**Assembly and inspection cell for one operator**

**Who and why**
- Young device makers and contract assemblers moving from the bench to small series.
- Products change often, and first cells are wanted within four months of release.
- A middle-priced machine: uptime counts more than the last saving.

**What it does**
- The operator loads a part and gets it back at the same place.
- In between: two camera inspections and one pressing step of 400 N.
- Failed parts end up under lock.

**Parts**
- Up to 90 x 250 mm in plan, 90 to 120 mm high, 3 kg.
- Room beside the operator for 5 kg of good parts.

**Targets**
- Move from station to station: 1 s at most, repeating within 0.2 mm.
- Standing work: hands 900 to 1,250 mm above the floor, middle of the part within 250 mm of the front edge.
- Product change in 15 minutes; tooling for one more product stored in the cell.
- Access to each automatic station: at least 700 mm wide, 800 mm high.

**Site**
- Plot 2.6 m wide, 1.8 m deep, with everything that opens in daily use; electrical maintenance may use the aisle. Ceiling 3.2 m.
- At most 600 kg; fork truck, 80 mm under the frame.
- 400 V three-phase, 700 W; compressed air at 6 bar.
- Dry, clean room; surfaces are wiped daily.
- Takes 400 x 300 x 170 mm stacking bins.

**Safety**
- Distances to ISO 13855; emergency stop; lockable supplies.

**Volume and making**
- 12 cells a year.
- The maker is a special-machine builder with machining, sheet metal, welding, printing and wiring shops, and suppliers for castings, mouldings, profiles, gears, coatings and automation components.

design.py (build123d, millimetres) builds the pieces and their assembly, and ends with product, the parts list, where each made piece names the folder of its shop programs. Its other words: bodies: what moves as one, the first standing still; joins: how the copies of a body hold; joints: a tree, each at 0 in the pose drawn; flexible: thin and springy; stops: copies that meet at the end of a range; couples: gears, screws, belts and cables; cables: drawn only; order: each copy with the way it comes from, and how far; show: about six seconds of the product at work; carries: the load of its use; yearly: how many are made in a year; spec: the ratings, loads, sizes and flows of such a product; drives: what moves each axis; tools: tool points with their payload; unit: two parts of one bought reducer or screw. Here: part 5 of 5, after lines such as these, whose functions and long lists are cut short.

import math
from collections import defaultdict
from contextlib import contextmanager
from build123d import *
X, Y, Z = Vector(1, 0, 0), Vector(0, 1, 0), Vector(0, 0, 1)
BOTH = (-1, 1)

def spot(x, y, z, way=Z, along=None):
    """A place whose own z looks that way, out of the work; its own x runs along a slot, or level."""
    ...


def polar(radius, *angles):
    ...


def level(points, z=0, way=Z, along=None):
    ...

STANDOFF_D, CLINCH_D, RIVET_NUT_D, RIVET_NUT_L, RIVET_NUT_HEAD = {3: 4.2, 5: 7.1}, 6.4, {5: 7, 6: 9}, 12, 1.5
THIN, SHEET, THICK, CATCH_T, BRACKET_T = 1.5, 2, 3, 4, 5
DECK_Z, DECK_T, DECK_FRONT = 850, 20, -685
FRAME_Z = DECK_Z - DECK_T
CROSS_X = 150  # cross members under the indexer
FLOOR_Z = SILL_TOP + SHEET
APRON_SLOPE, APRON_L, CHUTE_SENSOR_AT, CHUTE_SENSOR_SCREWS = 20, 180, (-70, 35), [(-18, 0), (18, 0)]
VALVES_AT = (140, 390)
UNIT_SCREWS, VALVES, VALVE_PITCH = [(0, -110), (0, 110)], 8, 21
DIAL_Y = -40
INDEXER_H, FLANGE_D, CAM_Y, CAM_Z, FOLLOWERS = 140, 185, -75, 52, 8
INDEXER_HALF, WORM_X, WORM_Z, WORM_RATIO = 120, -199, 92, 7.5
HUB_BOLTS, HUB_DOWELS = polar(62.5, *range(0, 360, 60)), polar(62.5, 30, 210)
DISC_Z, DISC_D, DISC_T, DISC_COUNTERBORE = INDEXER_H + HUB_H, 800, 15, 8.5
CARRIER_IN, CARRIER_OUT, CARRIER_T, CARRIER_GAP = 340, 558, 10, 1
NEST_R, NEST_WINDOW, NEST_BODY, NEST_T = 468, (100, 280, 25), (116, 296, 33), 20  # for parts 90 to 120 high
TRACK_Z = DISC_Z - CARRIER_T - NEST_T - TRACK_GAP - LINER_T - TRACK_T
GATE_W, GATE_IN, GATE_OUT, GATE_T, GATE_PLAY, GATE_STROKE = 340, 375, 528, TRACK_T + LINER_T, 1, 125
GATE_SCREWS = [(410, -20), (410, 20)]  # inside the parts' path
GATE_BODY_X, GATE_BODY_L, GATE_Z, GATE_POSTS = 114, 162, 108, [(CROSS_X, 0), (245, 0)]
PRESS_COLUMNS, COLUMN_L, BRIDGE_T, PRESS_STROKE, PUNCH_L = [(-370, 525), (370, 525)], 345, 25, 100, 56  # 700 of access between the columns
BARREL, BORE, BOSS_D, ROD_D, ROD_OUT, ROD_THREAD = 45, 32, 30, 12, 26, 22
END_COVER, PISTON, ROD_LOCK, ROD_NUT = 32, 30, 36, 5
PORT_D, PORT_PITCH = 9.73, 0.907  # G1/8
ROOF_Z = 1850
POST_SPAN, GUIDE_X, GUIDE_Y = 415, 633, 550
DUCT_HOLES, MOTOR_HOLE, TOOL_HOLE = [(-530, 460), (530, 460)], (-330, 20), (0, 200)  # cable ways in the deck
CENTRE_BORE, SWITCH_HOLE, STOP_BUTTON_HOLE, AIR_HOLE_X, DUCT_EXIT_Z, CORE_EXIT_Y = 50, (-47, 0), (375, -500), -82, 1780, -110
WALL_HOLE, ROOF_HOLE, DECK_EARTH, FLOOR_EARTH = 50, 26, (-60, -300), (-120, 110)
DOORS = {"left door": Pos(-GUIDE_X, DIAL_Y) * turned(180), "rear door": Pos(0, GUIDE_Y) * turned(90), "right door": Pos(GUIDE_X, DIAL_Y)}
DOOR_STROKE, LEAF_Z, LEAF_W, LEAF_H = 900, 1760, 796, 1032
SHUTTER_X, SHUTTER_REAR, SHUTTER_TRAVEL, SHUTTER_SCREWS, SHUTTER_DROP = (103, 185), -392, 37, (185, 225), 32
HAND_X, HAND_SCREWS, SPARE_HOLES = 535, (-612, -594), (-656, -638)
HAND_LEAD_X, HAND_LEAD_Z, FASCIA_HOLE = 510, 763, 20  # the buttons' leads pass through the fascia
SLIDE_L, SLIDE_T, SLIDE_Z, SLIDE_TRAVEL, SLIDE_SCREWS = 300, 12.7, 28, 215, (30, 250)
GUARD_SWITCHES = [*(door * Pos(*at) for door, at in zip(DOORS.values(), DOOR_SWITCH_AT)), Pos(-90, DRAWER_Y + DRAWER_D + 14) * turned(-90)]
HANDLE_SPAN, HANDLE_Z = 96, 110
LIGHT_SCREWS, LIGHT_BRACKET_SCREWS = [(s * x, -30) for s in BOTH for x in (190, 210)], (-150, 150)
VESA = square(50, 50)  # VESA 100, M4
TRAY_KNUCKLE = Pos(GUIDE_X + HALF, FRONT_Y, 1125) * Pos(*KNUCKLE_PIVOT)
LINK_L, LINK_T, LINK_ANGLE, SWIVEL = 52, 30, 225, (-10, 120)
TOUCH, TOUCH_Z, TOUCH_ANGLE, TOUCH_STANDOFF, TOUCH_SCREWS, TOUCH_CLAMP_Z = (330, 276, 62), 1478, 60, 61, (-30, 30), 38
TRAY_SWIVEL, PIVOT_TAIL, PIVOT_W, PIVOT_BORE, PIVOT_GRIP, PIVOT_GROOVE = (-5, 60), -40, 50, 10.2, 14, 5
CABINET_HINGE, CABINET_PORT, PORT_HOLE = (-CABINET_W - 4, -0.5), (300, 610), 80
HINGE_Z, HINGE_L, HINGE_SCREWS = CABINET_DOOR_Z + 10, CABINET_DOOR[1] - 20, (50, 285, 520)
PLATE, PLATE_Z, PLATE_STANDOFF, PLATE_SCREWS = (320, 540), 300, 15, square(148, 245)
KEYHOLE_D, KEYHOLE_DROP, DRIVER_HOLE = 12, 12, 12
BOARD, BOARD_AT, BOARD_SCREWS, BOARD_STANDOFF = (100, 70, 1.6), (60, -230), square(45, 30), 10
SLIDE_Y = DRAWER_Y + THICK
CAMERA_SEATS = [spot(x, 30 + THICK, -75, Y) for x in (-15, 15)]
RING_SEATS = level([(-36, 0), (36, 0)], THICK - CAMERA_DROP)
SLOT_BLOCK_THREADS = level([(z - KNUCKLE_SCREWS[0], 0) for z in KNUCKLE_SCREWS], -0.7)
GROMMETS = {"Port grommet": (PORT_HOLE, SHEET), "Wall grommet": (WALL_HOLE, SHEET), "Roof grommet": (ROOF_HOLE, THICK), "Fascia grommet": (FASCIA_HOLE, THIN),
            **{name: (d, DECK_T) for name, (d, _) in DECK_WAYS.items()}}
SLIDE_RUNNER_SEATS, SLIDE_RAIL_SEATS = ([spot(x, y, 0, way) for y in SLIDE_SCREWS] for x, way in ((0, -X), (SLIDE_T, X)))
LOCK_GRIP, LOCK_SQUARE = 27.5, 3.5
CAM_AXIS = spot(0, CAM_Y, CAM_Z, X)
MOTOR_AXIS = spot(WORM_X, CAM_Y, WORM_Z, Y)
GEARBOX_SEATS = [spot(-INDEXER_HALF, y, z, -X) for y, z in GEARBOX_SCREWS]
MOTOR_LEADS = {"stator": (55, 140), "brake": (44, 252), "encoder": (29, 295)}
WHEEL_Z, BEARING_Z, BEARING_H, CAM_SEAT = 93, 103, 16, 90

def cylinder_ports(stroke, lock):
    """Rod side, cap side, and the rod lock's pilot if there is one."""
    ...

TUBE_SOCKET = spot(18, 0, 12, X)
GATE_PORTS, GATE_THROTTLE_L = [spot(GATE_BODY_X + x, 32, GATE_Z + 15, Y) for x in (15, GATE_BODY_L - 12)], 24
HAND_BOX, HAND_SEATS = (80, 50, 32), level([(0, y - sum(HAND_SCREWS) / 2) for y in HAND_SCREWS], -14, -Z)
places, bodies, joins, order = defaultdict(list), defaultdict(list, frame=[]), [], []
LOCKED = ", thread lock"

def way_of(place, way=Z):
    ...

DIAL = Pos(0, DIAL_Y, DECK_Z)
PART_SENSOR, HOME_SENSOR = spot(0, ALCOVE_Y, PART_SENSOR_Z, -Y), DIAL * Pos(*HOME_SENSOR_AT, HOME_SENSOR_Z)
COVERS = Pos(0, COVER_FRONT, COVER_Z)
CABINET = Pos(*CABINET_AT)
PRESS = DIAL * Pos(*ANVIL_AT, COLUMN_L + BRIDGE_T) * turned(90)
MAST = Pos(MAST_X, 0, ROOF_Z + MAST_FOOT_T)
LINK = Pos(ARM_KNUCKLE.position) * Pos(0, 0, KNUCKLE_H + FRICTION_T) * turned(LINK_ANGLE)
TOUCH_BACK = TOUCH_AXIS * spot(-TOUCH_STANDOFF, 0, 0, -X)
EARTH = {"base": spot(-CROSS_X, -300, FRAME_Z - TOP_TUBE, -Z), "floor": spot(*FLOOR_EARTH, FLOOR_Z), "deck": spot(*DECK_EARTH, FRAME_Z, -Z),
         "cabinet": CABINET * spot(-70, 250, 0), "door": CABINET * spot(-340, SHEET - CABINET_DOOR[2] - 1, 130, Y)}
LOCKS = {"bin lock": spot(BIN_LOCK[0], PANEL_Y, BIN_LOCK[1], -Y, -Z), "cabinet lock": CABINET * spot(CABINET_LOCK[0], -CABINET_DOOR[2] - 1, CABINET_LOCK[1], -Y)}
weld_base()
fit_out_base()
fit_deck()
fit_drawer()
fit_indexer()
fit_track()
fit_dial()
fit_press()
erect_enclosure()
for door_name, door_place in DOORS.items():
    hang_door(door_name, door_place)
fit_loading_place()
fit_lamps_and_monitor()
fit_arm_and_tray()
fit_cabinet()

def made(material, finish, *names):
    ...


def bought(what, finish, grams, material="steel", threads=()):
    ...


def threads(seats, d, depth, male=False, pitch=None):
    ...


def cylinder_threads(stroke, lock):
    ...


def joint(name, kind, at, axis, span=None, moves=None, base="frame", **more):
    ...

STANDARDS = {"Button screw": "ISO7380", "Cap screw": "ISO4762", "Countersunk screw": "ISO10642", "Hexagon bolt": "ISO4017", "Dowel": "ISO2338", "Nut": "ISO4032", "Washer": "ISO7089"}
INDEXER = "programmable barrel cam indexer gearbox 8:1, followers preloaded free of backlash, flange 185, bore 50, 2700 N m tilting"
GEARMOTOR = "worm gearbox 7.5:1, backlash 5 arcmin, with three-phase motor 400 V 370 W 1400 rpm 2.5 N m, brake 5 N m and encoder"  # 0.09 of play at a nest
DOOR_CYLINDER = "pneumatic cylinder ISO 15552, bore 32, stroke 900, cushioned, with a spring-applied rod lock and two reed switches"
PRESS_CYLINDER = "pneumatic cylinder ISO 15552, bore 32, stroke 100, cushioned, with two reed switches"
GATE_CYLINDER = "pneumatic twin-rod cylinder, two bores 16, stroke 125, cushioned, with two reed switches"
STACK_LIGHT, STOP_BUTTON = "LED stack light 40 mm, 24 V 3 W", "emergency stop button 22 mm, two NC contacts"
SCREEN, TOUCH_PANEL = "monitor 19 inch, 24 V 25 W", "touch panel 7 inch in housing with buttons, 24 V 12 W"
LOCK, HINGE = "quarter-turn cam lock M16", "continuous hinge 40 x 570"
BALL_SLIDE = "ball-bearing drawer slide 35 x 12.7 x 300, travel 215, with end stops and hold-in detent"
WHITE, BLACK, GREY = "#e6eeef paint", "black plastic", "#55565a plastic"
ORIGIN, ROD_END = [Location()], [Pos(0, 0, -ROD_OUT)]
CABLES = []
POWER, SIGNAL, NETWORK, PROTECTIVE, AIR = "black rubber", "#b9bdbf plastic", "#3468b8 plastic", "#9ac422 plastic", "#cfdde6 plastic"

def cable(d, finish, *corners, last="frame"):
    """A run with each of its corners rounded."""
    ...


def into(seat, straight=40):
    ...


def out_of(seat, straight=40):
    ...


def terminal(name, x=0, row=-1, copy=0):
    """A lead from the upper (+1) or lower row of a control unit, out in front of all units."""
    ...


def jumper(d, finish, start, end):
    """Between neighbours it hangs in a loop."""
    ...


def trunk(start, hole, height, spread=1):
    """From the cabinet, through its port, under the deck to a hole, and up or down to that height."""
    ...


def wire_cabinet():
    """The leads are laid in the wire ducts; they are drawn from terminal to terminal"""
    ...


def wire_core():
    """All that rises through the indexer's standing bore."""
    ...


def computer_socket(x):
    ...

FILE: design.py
def wire_deck():
    motor = DIAL * MOTOR_AXIS
    for k, (d, finish, (radius, z)) in enumerate(zip((9, 6, 6), (POWER, POWER, NETWORK), MOTOR_LEADS.values())):
        socket, x = motor * spot(radius, 0, z, X), MOTOR_HOLE[0] - 18 + 12 * k
        cable(d, finish, *trunk(terminal("Inverter", 20 * k - 20), (x, MOTOR_HOLE[1] + (20 if k else 5)), socket.position.Z, 0), *into(socket, socket.position.X - x)[k == 0:])
    cable(5, SIGNAL, *trunk(terminal("IO module", -6, 1), (MOTOR_HOLE[0], MOTOR_HOLE[1] - 15), DECK_Z + 30, 0), (MOTOR_HOLE[0], -220, DECK_Z + 6), *into(HOME_SENSOR * spot(0, 0, -35, -Z), 105))
    for k, switch in enumerate(GUARD_SWITCHES):
        hole = (switch * Pos(*SWITCH_HOLE)).position
        cable(5, SIGNAL, *past_chute(trunk(terminal("Safety relay", 7 * k - 17, 1), hole, DECK_Z + 20, 0)), (switch * Pos(6, 0, DECK_Z + 20)).position)
    for s, button in zip(BOTH, places["Hand button"]):
        below, socket = into(button * spot(s * (HAND_LEAD_X - HAND_X), 10, -HAND_BOX[2], -Z), FRAME_Z - HAND_BOX[2] - HAND_LEAD_Z)
        cable(5, SIGNAL, *past_chute(trunk(terminal("Safety relay", 3 * s), (below.X, -480), below.Z, 0)), below, socket)
    socket = (places["Chute sensor"][0] * Pos(0, 12, 14)).position
    cable(5, SIGNAL, *trunk(terminal("IO module", 0, 1), socket, socket.Z, 0))
    cable(6, SIGNAL, *past_chute(trunk(terminal("Safety relay", 12, 1), STOP_BUTTON_HOLE, DECK_Z + 60, 0)), *into(places["Stop button"][0] * spot(0, 0, -22, -Z), 60))
    entry = places["Cable entry"][1]
    for s, start in zip(BOTH, (terminal("Network switch", 5, 1), terminal("Safety relay", 19, 1))):
        cable(6, SIGNAL, *past_chute(trunk(start, (GUARD_SWITCHES[2] * Pos(*SWITCH_HOLE) * Pos(-7, 4 * s)).position, entry.position.Z, 0)),
              *(entry.position + way + X * 4 * s for way in (Y * 50, Y * -50, Vector(0, -50, -80), Vector(-48, -26, -80), Vector(-48, -26, 40))),
              *into(TOUCH_BACK * spot(4 * s - 120, 105, -55, -Z), 36), last="panel arm")
    for x, finish, start in ((-40, SIGNAL, terminal("Terminal strip", -10)), (0, NETWORK, terminal("Network switch", 12, 1))):
        socket, front = computer_socket(x)
        cable(6, finish, *trunk(start, front, front.Z, 0), socket)
    for d, name, seat, start in ((8, "Valve terminal", spot(-50, 0, 18, -X), terminal("Controller", -40, 1)), (5, "Air unit", spot(-30, 20, 150, -X), terminal("Safety relay", 19)),
                                 (6, "Safety valve", spot(0, -60, 60, -Y), terminal("Safety relay", -13))):
        front, socket = into(places[name][0] * seat, 50)
        cable(d, SIGNAL, *past_chute(trunk(start, front, front.Z, 0)), socket)
    cable(5, PROTECTIVE, *trunk(terminal("Terminal strip", 58), EARTH["base"].position, EARTH["base"].position.Z - 20, 0))
    cable(5, PROTECTIVE, *trunk(terminal("Terminal strip", 50), EARTH["floor"].position, FLOOR_Z + 6, 0))
    cable(5, PROTECTIVE, *trunk(terminal("Terminal strip", 42), DECK_EARTH, FRAME_Z - 6, 0))


def past_chute(run):
    """Runs to the right half keep left of the chute, as far as their hole."""
    return run if run[-1].X < CROSS_X else [*run[:-2], Vector(CROSS_X - 50, run[-2].Y, run[-2].Z), *run[-2:]]


def pipe_cylinder(k, hole, height, ways):
    """Two tubes and the reed switches' cable of cylinder k, up through a hole and on along their ways. A door has two valves, press and gate one each."""
    for s, way in zip(BOTH, ways):
        x, y, _ = Vector(hole) + Vector(polar(22, 72 * k + 18 * s)[0])
        valve = 2 * k + (s > 0) if k < len(DOORS) else k + len(DOORS)
        cable(6, AIR, *out_of(places["Valve terminal"][0] * Pos(20 * s, VALVE_PITCH * (valve - (VALVES - 1) / 2), 75), 120), (VALVES_AT[0] + 20 * s, y, 400), (x, y, 480), (x, y, height), *way)
    cable(5, SIGNAL, *past_chute(trunk(terminal("Controller", 10 * k, 1), Vector(hole) + Vector(polar(9, 72 * k)[0]), height, 0)), *ways[2])

def pipe_air():
    unit, safety, valves = (places[name][0] for name in ("Air unit", "Safety valve", "Valve terminal"))
    jumper(10, AIR, out_of(unit * spot(-30, 70, 152, -X), 240), out_of(valves * spot(25, -90, 18, -Y), 80))  # the doors' zone
    cable(10, AIR, *out_of(unit * spot(0, 90, 152, Y), 78), *into(safety * spot(0, 15, 90), 62))
    cable(10, AIR, (safety * Pos(-25, 50, 18)).position, (valves * Pos(50, 60, 18)).position)  # the zone of press and gate
    for k, door in enumerate(DOORS.values()):
        duct = DUCT_HOLES[k > 0]
        low, _, pilot = (into(door * MAST * port * TUBE_SOCKET, 28) for port in cylinder_ports(DOOR_STROKE, ROD_LOCK))
        ends = ([low[0] + way_of(door, -X) * 42, *low], [(door * Pos(AIR_HOLE_X, -7, ROOF_Z + 110)).position, pilot[0] + Z * 82, *pilot], into(door * MAST * spot(3.5 - BARREL / 2, 0, 100, -X)))
        lines = [(door * Pos(AIR_HOLE_X + x, y, DUCT_EXIT_Z)).position for x, y in ((-7, 0), (0, -7), (7, 3))]
        slots = [Vector(duct[0] - 70, line.Y, line.Z) if k == 1 else Vector(line.X, duct[1] - 65, line.Z) for line in lines]
        pipe_cylinder(k, duct, DUCT_EXIT_Z - 60, [[slot, line, Vector(line.X, line.Y, ROOF_Z + 28), *end] for slot, line, end in zip(slots, lines, ends)])
    sockets = [into(PRESS * port * TUBE_SOCKET, 50 - 15 * k) for k, port in enumerate(cylinder_ports(PRESS_STROKE, 0))] + [into(PRESS * spot(0, 3.5 - BARREL / 2, 100, -Y))]
    pipe_cylinder(3, DUCT_HOLES[1], DUCT_EXIT_Z - 60, [[(POST_SPAN + 45, 428 + 8 * k, DUCT_EXIT_Z - 10), (a.X, a.Y, DUCT_EXIT_Z - 10), a, b] for k, (a, b) in enumerate(sockets)])
    pipe_cylinder(4, TOOL_HOLE, DECK_Z + 50, [into(DIAL * spot(GATE_BODY_X + x, 32, GATE_Z + 15, Y), 150) for x in (15, 147, 80)])


wire_cabinet()
wire_core()
wire_deck()
pipe_air()

product = {
    "name": "Automated assembly workstation cell with rotary dial",
    "yearly": 12,
    "pieces": {
        **made("stainless steel 304", "stainless steel", "Front leg", "Right front leg", "Rear leg", "Foot plate", "Leg cap", "Long sill", "Side sill", "Cabinet sill", "Long top rail", "Side top rail",
               "Cross member", "Eye rail", "Eye sleeve", "Right panel", "Left panel", "Rear panel", "Front panel", "Shelf", "Chute", "Tray", "Right shutter", "Left shutter",
               "Cabinet front", "Cabinet back", "Cabinet end", "Cabinet door", "Bin catch", "Door catch", "Arm tube", "Monitor rod", "Monitor bracket",
               "Light bracket", "Stack bracket", "Step bracket", "Rear top rail", "Service cover", "Fascia", "Gap plate"),
        **made("aluminium 6063-T6", "aluminium", "Front post", "Guide post", "Inner post", "Hanging post", "Flap post", "Ledge post", "Rack post", "Wing rail", "Short rail",
               "Side header", "Rear header", "Cross rail", "Camera rail", "Lamp rail", "Flap rail", "Ledge rail", "Door rail", "Tray arm", "Tray rail", "Tray stub", "Stub profile"),
        **made("aluminium 6061-T6", "aluminium", "Deck", "Hub", "Dial disc", "Carrier", "Rear track", "Left track", "Front track", "Gate rail", "Track post", "Gate post", "Anvil post",
               "Press column", "Press bridge", "Mast foot", "Knuckle", "Arm link", "Panel clamp", "Pivot block", "Press pad"),
        **made("aluminium 5052-H32", WHITE, "Roof", "Corner cover", "Alcove wall", "Right core wall", "Left core wall", "Rear core wall", "Partition", "Alcove plate", "Hatch", "Drawer"),
        **made("aluminium 5052-H32", "#dfe2df paint", "Door leaf"),
        **made("aluminium 5052-H32", "aluminium", "Camera bracket", "Sensor bracket", "Drawer guide"),
        **made("aluminium 5052-H32", "black paint", "Baffle", "Inner baffle wall", "Outer baffle wall"),
        **made("steel DC01", WHITE, "Right cover", "Left cover", "Alcove step"),
        **made("steel DC01", "dark grey paint", "Floor", "Divider"),
        **made("steel DC01", "black paint", "Pocket channel"),
        **made("mild steel S235", "zinc steel", "Lift bracket"),
        **made("galvanised steel DX51D", "zinc steel", "Mounting plate", "Cable shelf"),
        **made("acetal (POM)", BLACK, "Edge strip", "Rack runner", "Bin guide", "Friction washer"),
        **made("acetal (POM)", "#85888c plastic", "Nest", "Part rest", "Gate", "Rear liner", "Left liner", "Front liner"),
        **made("acrylic", "#7c7e98 plastic", "Document pocket", "Pocket floor"),
        **made("ABS", "#e6eeef plastic", "Left wing wall", "Right wing wall", "Duct wall", "Short wall"),
        **made("rubber NBR", "#454545 rubber", "Cabinet mat"),
        **made("acrylic", GREY, "Window"),
        **made("brass C360", "brass", "Datum pin", "Locating pin"),
        **made("phosphor bronze", "bronze", "Pivot sleeve", "Tray sleeve"),
        **made("FR4", "green plastic", "Lamp board"),
        **{name: {"bought": f"{STANDARDS[kind]} {size}"} | ({"finish": "brass"} if kind == "Button screw" else {})
           for name in places for kind, _, size in [name.removesuffix(LOCKED).rpartition(" ")] if kind in STANDARDS},
        "Cap screw M10x110": {"bought": "ISO4762 M10x110 with thread lock"},
        "Rod nut": {"bought": "ISO4035 M10x1.25"},
        "Sensor nut": {"bought": "ISO4035 M12x1"},
        "Lock nut": {"bought": "ISO4035 M16x1.5"},
        "Press nut": {"bought": "CLINCH M5"},
        "Rod locknut": {"bought": "ISO10511 M10x1.25"},
        "Large washer": bought("large washer ISO 7093, 8.4 x 24 x 2", "stainless steel", 6, "stainless steel"),
        "Stop pin": bought("hardened dowel pin ISO 8734, 5 x 20", "steel", 3, "bearing steel 100Cr6"),
        "Slot block": bought("slot block for slot 8, 80 long, two M6, with spring ball", "zinc steel", 55, threads=threads(SLOT_BLOCK_THREADS, 6, 7.6)),
        **{f"Rivet nut M{d}": bought(f"knurled rivet nut M{d}, countersunk, for a 3 mm wall", "stainless steel", d - 3, "stainless steel", threads([Pos(0, 0, -4)], d, RIVET_NUT_L - 4)) for d in RIVET_NUT_D},
        **{name: bought(f"open rubber grommet for a {hole} mm hole in {wall} mm", "grey rubber", hole // 6, "rubber EPDM") for name, (hole, wall) in GROMMETS.items()},
        "Cable clamp": bought("rubber-lined saddle cable clamp 70, for strain relief", "zinc steel", 70),
        "Earth screw": bought("earth terminal screw M5 x 10 with a toothed lock washer", "zinc steel", 4, threads=threads(ORIGIN, 5, 10, True)),
        "Tube plug": bought("ribbed plug for tube 30 x 2", BLACK, 5, "LDPE"),
        "Foam tape": bought("double-sided acrylic foam tape 15 x 0.8", "grey rubber", 3, "foam"),
        "Disc spring": bought("disc spring DIN 2093 C 40, 40 x 20.4 x 1, 2.3 high when free", "blackened steel", 7, "spring steel") | {"flexible": True},
        "Nest screw": bought("button screw M5 x 10 with a reusable nylon locking patch", "stainless steel", 2, "stainless steel", threads(ORIGIN, 5, 10, True)),
        "Blind grommet": bought(f"closed rubber grommet for a {DRIVER_HOLE} mm hole in {SHEET} mm", "grey rubber", 1, "rubber EPDM"),
        "Grip stud": {"bought": "STUD M5x10"},
        "Shutter grip": bought("cylindrical grip 11 x 45, M5", BLACK, 6, "PA6", threads([spot(0, 0, 0, -Z)], 5, 12)),
        "Slide rail": bought(BALL_SLIDE, "zinc steel", 170, threads=threads(SLIDE_RAIL_SEATS, 4, 6)),
        "Slide runner": bought(BALL_SLIDE, "zinc steel", 90, threads=threads(SLIDE_RUNNER_SEATS, 4, 6.5)),
        "Standoff M5": {"bought": f"STANDOFF M5x{PLATE_STANDOFF}"},
        "Standoff M3": {"bought": f"STANDOFF M3x{BOARD_STANDOFF}"},
        "Hammer nut": bought("hammer nut M5 for slot 8, with a spring ball that keeps its place in an upright slot", "zinc steel", 3, threads=threads([Pos(0, 0, -0.7)], 5, 5.8)),
        "Ring nut": bought("panel nut M22 x 1.5", "zinc steel", 8, threads=threads([Pos(0, 0, 5)], 22, 5, pitch=1.5)),
        "Earth stud": bought("weld stud M6 x 20 for protective earth, with two nuts and a toothed lock washer", "stainless steel", 9, "stainless steel"),
        "Thumb screw": bought("knurled thumb screw M5 x 8", "brass", 12, "brass", threads(ORIGIN, 5, 8, True)),
        "Levelling foot": bought("levelling foot 80, M16 x 100", "blackened steel", 420, threads=threads([Pos(0, 0, 125)], 16, 88, True)),
        "Eye bolt": bought("eye bolt DIN 580 M12", "stainless steel", 180, "stainless steel", threads(ORIGIN, 12, 20.5, True)),
        "End cap": bought("ribbed end cap for profile 30 x 30", "#8a9094 plastic", 4, "PA6"),
        "Large end cap": bought("ribbed end cap for profile 40 x 80", BLACK, 12, "PA6"),
        "Gusset": bought("profile gusset 45 x 45 x 28", "aluminium", 40, "aluminium"),
        "Gusset cap": bought("cover cap for gusset 45", BLACK, 5, "PA6"),
        "Handle": bought("bow handle 96", "#6f777b paint", 28, "aluminium", threads(level([(s * HANDLE_SPAN / 2, 0) for s in BOTH], 0, -Z), 5, 12)),
        "Bin": bought("Euro stacking bin 400 x 300 x 170", GREY, 950, "PP"),
        "Cable entry": bought("cable entry frame, size 24", BLACK, 70, "PA6"),
        "Lock body": bought(LOCK, "blackened steel", 30, "zinc", threads(ORIGIN, 16, LOCK_GRIP - 1, True, 1.5)),
        "Lock plug": bought(LOCK, "blackened steel", 18, "zinc", threads([spot(0, 0, -LOCK_GRIP - LOCK_SQUARE, -Z)], 5, LOCK_SQUARE + 9)),
        "Fixed hinge leaf": bought(HINGE, "stainless steel", 230, "stainless steel"),
        "Door hinge leaf": bought(HINGE, "stainless steel", 165, "stainless steel"),
        "Indexer housing": bought(INDEXER, "light grey paint", 20000, "cast iron", threads(GEARBOX_SEATS, 6, 16)),
        "Output flange": bought(INDEXER, "steel", 5800, threads=threads(level(HUB_BOLTS, INDEXER_H), 8, 18)),
        "Barrel cam": bought(INDEXER, "steel", 2700),
        "Cam follower": bought(INDEXER, "steel", 45),
        "Output bearing outer ring": bought(INDEXER, "steel", 800),
        "Output bearing inner ring": bought(INDEXER, "steel", 700),
        "Cam bearing cup": bought(INDEXER, "steel", 60),
        "Cam bearing cone": bought(INDEXER, "steel", 65),
        "Cam locknut": bought(INDEXER, "steel", 20),
        "Output seal": bought(INDEXER, "black rubber", 60, "rubber NBR"),
        "Cam seal": bought(INDEXER, "black rubber", 12, "rubber NBR"),
        "Worm gearbox": bought(GEARMOTOR, "light grey paint", 1800, "aluminium"),
        "Worm wheel": bought(GEARMOTOR, "bronze", 600, "bronze"),
        "Motor case": bought(GEARMOTOR, "black paint", 2000, "aluminium"),
        "Motor stator": bought(GEARMOTOR, "copper", 3200),
        "Motor rotor": bought(GEARMOTOR, "steel", 2200),
        "Motor brake": bought(GEARMOTOR, "blackened steel", 1100),
        "Motor encoder": bought(GEARMOTOR, "aluminium", 200, "aluminium"),
        "Door cylinder": bought(DOOR_CYLINDER, "aluminium", 2600, "aluminium", cylinder_threads(DOOR_STROKE, ROD_LOCK)),
        "Door rod": bought(DOOR_CYLINDER, "chrome", 960, threads=threads(ROD_END, 10, ROD_THREAD, True, 1.25)),
        "Press cylinder": bought(PRESS_CYLINDER, "aluminium", 560, "aluminium", cylinder_threads(PRESS_STROKE, 0)),
        "Press rod": bought(PRESS_CYLINDER, "chrome", 220, threads=threads(ROD_END, 10, ROD_THREAD, True, 1.25)),
        "Gate cylinder": bought(GATE_CYLINDER, "aluminium", 600, "aluminium", threads(GATE_PORTS, 5, 4.5)),
        "Gate rods": bought(GATE_CYLINDER, "chrome", 290, threads=threads(level(GATE_SCREWS, TRACK_Z), 6, 15)),
        "Flow control": bought("one-way flow control G1/8 for 6 mm tube", "#d8b810 plastic", 22, "brass", threads(ORIGIN, PORT_D, 6, True, PORT_PITCH)),
        "Double flow control": bought("two-way flow control G1/8 for 6 mm tube, one needle for inflow and one for outflow", "#d8b810 plastic", 30, "brass", threads(ORIGIN, PORT_D, 6, True, PORT_PITCH)),
        "Gate flow control": bought("straight one-way flow control M5 for 6 mm tube, metering out", "#d8b810 plastic", 10, "brass", threads(ORIGIN, 5, 3.5, True)),
        "Exhaust throttle": bought("exhaust throttle G1/8 with silencer", "#d8b810 plastic", 18, "brass", threads(ORIGIN, PORT_D, 6, True, PORT_PITCH)),
        "Pilot elbow": bought("push-in elbow G1/8 for 6 mm tube", "chrome", 14, "brass", threads(ORIGIN, PORT_D, 6, True, PORT_PITCH)),
        "Air unit": bought("air service unit G1/4, 6 bar: lockable valve, filter regulator, dump valve 24 V 2 W, pressure switch, two outlets", "light grey paint", 1600, "aluminium"),
        "Safety valve": bought("two-channel monitored exhaust valve G1/4 with soft start and silencer, 24 V 4 W, PL e", "light grey paint", 1100, "aluminium"),
        "Valve terminal": bought("valve terminal 24 V 8 W, two supply zones: two 5/2 valves; six 3/2 valves, three with a 0.6 bar back-pressure plate", "light grey paint", 1500, "aluminium"),
        "Computer": bought("fanless inspection computer 24 V 45 W", "dark grey paint", 2800, "aluminium"),
        "Camera": bought("inspection camera with lens, PoE 48 V 5 W", "black paint", 420, "aluminium", threads([seat * Pos(0, 0, -THICK) for seat in CAMERA_SEATS], 4, 9)),
        "Ring light": bought("LED ring light 24 V 6 W", "black paint", 180, "aluminium", threads(level([(seat.position.X, 0) for seat in RING_SEATS]), 4, 9)),
        "Home sensor": bought("inductive home sensor M12, 24 V", "chrome", 25, "brass", threads([Pos(0, 0, 19)], 12, 44, True, 1)),
        "Part sensor": bought("diffuse photoelectric sensor M12, 24 V", "chrome", 25, "brass", threads([Pos(0, 0, 19)], 12, 44, True, 1)),
        "Chute sensor": bought("wide-beam diffuse photoelectric sensor, 24 V", BLACK, 40, "PBT", threads(level(CHUTE_SENSOR_SCREWS, 0, -Z), 4, 10)),
        "Hand button": bought("shrouded two-hand control button in a die-cast box, one NO and one NC contact, 24 V", "dark grey paint", 260, "aluminium"),
        "Door switch": bought("inductive safety switch 24 V, range 8 mm, PL e", "#d8b810 plastic", 45, "PBT"),
        "Rubber edge": bought("rubber edge profile for slot 8", "#d9dcdc rubber", 130, "rubber EPDM"),
        "Light bar": bought("LED workplace light 870, 24 V 30 W", "#d3d8da paint", 2400, "aluminium", threads(level(LIGHT_SCREWS), 5, 10)),
        "Monitor": bought(SCREEN, "#c4c4c6 plastic", 3000, "ABS", threads(level(VESA, 0, -Z), 4, 10)),
        "Monitor screen": bought(SCREEN, "#828080 plastic", 550, "glass"),
        "Touch panel": bought(TOUCH_PANEL, "#4b4b4a paint", 3200, "aluminium", threads(level([(x, TOUCH_CLAMP_Z) for x in TOUCH_SCREWS], 0, -Z), 5, 11)),
        "Touch screen": bought(TOUCH_PANEL, "white plastic", 90, "glass"),
        "Stack base": bought(STACK_LIGHT, GREY, 70, "PC", threads(ORIGIN, 12, 14, True, 1)),
        "Green lamp": bought(STACK_LIGHT, "#10e818 plastic", 30, "PC"),
        "Amber lamp": bought(STACK_LIGHT, "#ff8c00 plastic", 30, "PC"),
        "Red lamp": bought(STACK_LIGHT, "#f00a0a plastic", 30, "PC"),
        "Stack cap": bought(STACK_LIGHT, GREY, 12, "PC"),
        "Stop button base": bought(STOP_BUTTON, GREY, 60, "PA6", threads(ORIGIN, 22, 22, True, 1.5)),
        "Stop button": bought(STOP_BUTTON, "#d01820 plastic", 35, "PA6"),
        "Isolator": bought("lockable isolator switch 400 V 16 A", "#d01820 plastic", 240, "PA6", threads(ORIGIN, 22, 16, True, 1.5)),
        "Supply plug": bought("mains inlet plug, five poles, 400 V 16 A, M22 x 1.5 panel mount", GREY, 60, "PA6", threads(ORIGIN, 22, 12, True, 1.5)),
        "DIN rail": bought("mounting rail EN 60715, 35 x 7.5 x 280", "zinc steel", 100),
        "Wire duct": bought("slotted wire duct 25 x 40 x 280", "light grey plastic", 70, "PVC"),
        "Circuit breaker": bought("circuit breaker, three poles, 400 V 10 A", "white plastic", 360, "PA6"),
        "Contactor": bought("contactor 400 V 9 A, coil 24 V with suppressor", GREY, 320, "PA6"),
        "Power supply": bought("power supply 400 V to 24 V 10 A, fused", "aluminium", 900, "aluminium"),
        "Controller": bought("programmable controller 24 V 12 W", GREY, 420, "PC"),
        "IO module": bought("expansion module, 16 inputs and 16 outputs, 24 V", GREY, 220, "PC"),
        "Safety relay": bought("two-channel safety controller 24 V 4 W, 20 inputs, with two-hand function", "#d8b810 plastic", 300, "PC"),
        "Network switch": bought("Ethernet switch, eight PoE ports, 24 V 3 W", GREY, 250, "PC"),
        "Inverter": bought("positioning inverter 400 V 1.5 A with brake output and safe torque off", BLACK, 1000, "PC"),
        "Terminal strip": bought("terminal strip with fuse and earth terminals, 400 V 24 A", "light grey plastic", 350, "PA6"),
    },
    "bodies": bodies,
    "joins": joins,
    "order": order,
    "joints": [
        joint("dial", "hinge", DIAL * Pos(0, 0, BEARING_Z + BEARING_H / 2), -Z),
        joint("cam", "hinge", DIAL * CAM_AXIS, X),
        joint("rotor", "hinge", DIAL * MOTOR_AXIS, Y),
        *(joint(name, "slide", door * MAST, Z, (-DOOR_STROKE, 0)) for name, door in DOORS.items()),
        joint("press", "slide", PRESS, -Z, (0, PRESS_STROKE), "ram"),
        joint("gate", "slide", DIAL * Pos(GATE_BODY_X + GATE_BODY_L, 0, GATE_Z + 15), -X, (0, GATE_STROKE)),
        joint("panel arm", "hinge", LINK, Z, SWIVEL, holds_by=["Friction washer-1", "Arm link-1"]),
        joint("tray", "hinge", TRAY_KNUCKLE, Z, TRAY_SWIVEL, holds_by=["Friction washer-2", "Pivot block-1"]),
        *(joint(f"{side.lower()} shutter", "slide", COVERS * Pos(s * SHUTTER_SCREWS[0], 0, -SHUTTER_DROP), X * s, (0, SHUTTER_TRAVEL), holds_by=[f"Thumb screw-{2 + s}", f"{side} shutter-1"])
          for s, side in zip(BOTH, ("Left", "Right"))),
        joint("drawer", "slide", Pos(0, SLIDE_Y + SLIDE_L / 2, DECK_Z + SLIDE_Z), -Y, (0, SLIDE_TRAVEL)),
        joint("bin lock", "hinge", LOCKS["bin lock"], -Y, (0, 90), holds_by=["Lock body-1", "Lock plug-1"]),  # both locks have their stops and detent inside
        joint("cabinet door", "hinge", CABINET * Pos(*CABINET_HINGE, HINGE_Z + HINGE_L / 2), -Z, (0, 180), after={"cabinet lock": 90}, holds_by="hand"),
        joint("cabinet lock", "hinge", LOCKS["cabinet lock"], Y, (0, 90), base="cabinet door", holds_by=["Lock body-2", "Lock plug-2"]),
    ],
    "stops": [
        *({"joint": name, "at": at, "between": [f"Door rod-{k}", f"Door cylinder-{k}"]} for k, name in enumerate(DOORS, 1) for at in (-DOOR_STROKE, 0)),
        *({"joint": "press", "at": at, "between": ["Press rod-1", "Press cylinder-1"]} for at in (0, PRESS_STROKE)),
        *({"joint": "gate", "at": at, "between": ["Gate rods-1", "Gate cylinder-1"]} for at in (0, GATE_STROKE)),
        *({"joint": "panel arm", "at": at, "between": ["Arm link-1", "Stop pin-1"]} for at in SWIVEL),
        *({"joint": "tray", "at": at, "between": ["Pivot block-1", "Stop pin-2"]} for at in TRAY_SWIVEL),
        *({"joint": f"{side.lower()} shutter", "at": at, "between": [f"{side} shutter-1", f"Thumb screw-{first + (at == 0)}"]}
          for side, first in (("Left", 1), ("Right", 3)) for at in (0, SHUTTER_TRAVEL)),
        *({"joint": "drawer", "at": at, "between": ["Slide runner-1", "Slide rail-1"]} for at in (0, SLIDE_TRAVEL)),
    ],
    "couples": [
        {"follows": "cam", "drive": "dial", "ratio": FOLLOWERS, "between": ["Barrel cam-1", "Cam follower-7"], "unit": True},  # a constant-lead rib takes the followers in turn
        {"follows": "rotor", "drive": "cam", "ratio": WORM_RATIO, "between": ["Motor rotor-1", "Worm wheel-1"], "unit": True},
    ],
    "drives": [  # 2.5 N m x 60 x 0.7 at the dial; cylinders at 6 bar, on the side that works
        {"joint": "dial", "by": ["Motor stator-1", "Motor rotor-1"], "rated": 105, "peak": 200, "speed": 140, "brake": True},
        *({"joint": name, "by": [f"Door cylinder-{k}", f"Door rod-{k}"], "rated": 410, "peak": 410, "speed": 250, "brake": True}
          for k, name in enumerate(DOORS, 1)),  # upward only, as weight closes them; the brake is the rod lock
        {"joint": "press", "by": ["Press cylinder-1", "Press rod-1"], "rated": 480, "peak": 480, "speed": 250},
        {"joint": "gate", "by": ["Gate cylinder-1", "Gate rods-1"], "rated": 145, "peak": 241, "speed": 300},  # 145 opening, 241 shutting
    ],
    "tools": [{"on": "Nest-4", "at": [0, DIAL_Y - NEST_R, DECK_Z + DISC_Z - CARRIER_T], "payload_kg": 3}],
    "carries": [{"on": ["Tray-1"], "newtons": 50}],
    # Rail 400 V three-phase, 10 A: inlet plug, isolator, circuit breaker; on to the power supply, and through two contactors in series to the inverter.
    # Rail 24 V, 10 A: power supply, fused terminal strip; on to controller, module, safety relay, switch, computer, monitor and lamp board (7.5 A in all).
    # Rail 48 V, 0.3 A: made in the network switch, for the two cameras.
    # Earth: inlet plug, terminal strip, and a stud or screw each on cabinet, cabinet door, base, floor and deck; motor, inverter and supply have a core in their cables.
    # Dial motor (1.1 A, peak 2.1 A): inverter, 4 x 1.5 mm2 screened. Brake: the inverter's brake output, 2 x 0.75. Encoder: the inverter's input, 8 x 0.25.
    # Doors: valves 1 to 6, one tube to the rod side and one to the rod lock. Air only lifts; a door's 110 N close it against 0.6 bar, with under 70 N at its edge.
    # The rod side is metered both ways: 0.45 l/s of free air, let in through 0.064 l/(s bar), lifts a door at 250 mm/s.
    # Press and gate: valves 7 and 8, two metered 6 mm tubes each, in a zone of their own behind the safety valve. Reed switches of all five cylinders: controller inputs, 4 x 0.34 each.
    # Valve terminal: controller, 15 x 0.34. Dump valve and pressure switch: safety relay, 5 x 0.34. Safety valve, both coils and their feedback: safety relay, 8 x 0.34.
    # Home sensor, part sensor, chute sensor and stack light: module, 5 x 0.34 each. The cycle stops if a reject doesn't pass the chute sensor, or stays before it in a full bin.
    # Stop button: safety relay, 5 x 0.34; it drops both contactors, the inverter's torque and the air, and the rod locks grip.
    # Switches of the three doors and the drawer: safety relay, 5 x 0.34 each. Any open guard takes the dial's torque away and vents press and gate; no mode bypasses this.
    # Hand buttons: safety relay, 4 x 0.34 each. Dial, press and gate move only while both are held; letting go brakes the dial and vents press and gate.
    # The touch panel's buttons (reset and door keys) and its 24 V: safety relay, 8 x 0.34.
    # Light bar and ring lights: lamp board, 2 x 0.75 each. Cameras, touch panel and computer: network switch.
    "cables": CABLES,
    "show": [
        {"move": {name: -DOOR_STROKE for name in DOORS} | {"panel arm": 35}, "seconds": 3.6},
        {"move": {"dial": 90}, "seconds": 1.2},
        {"move": {"press": PRESS_STROKE, "gate": GATE_STROKE}, "light": True, "seconds": 0.6},
        {"move": {"press": 0, "gate": 0}, "seconds": 0.6},
        {"move": {"dial": 180}, "seconds": 1.2},
        {"move": {name: 0 for name in DOORS} | {"panel arm": 0}, "seconds": 3.6},
    ],
    "spec": {"grams": 542000, "volts": 400, "watts": 700},
}
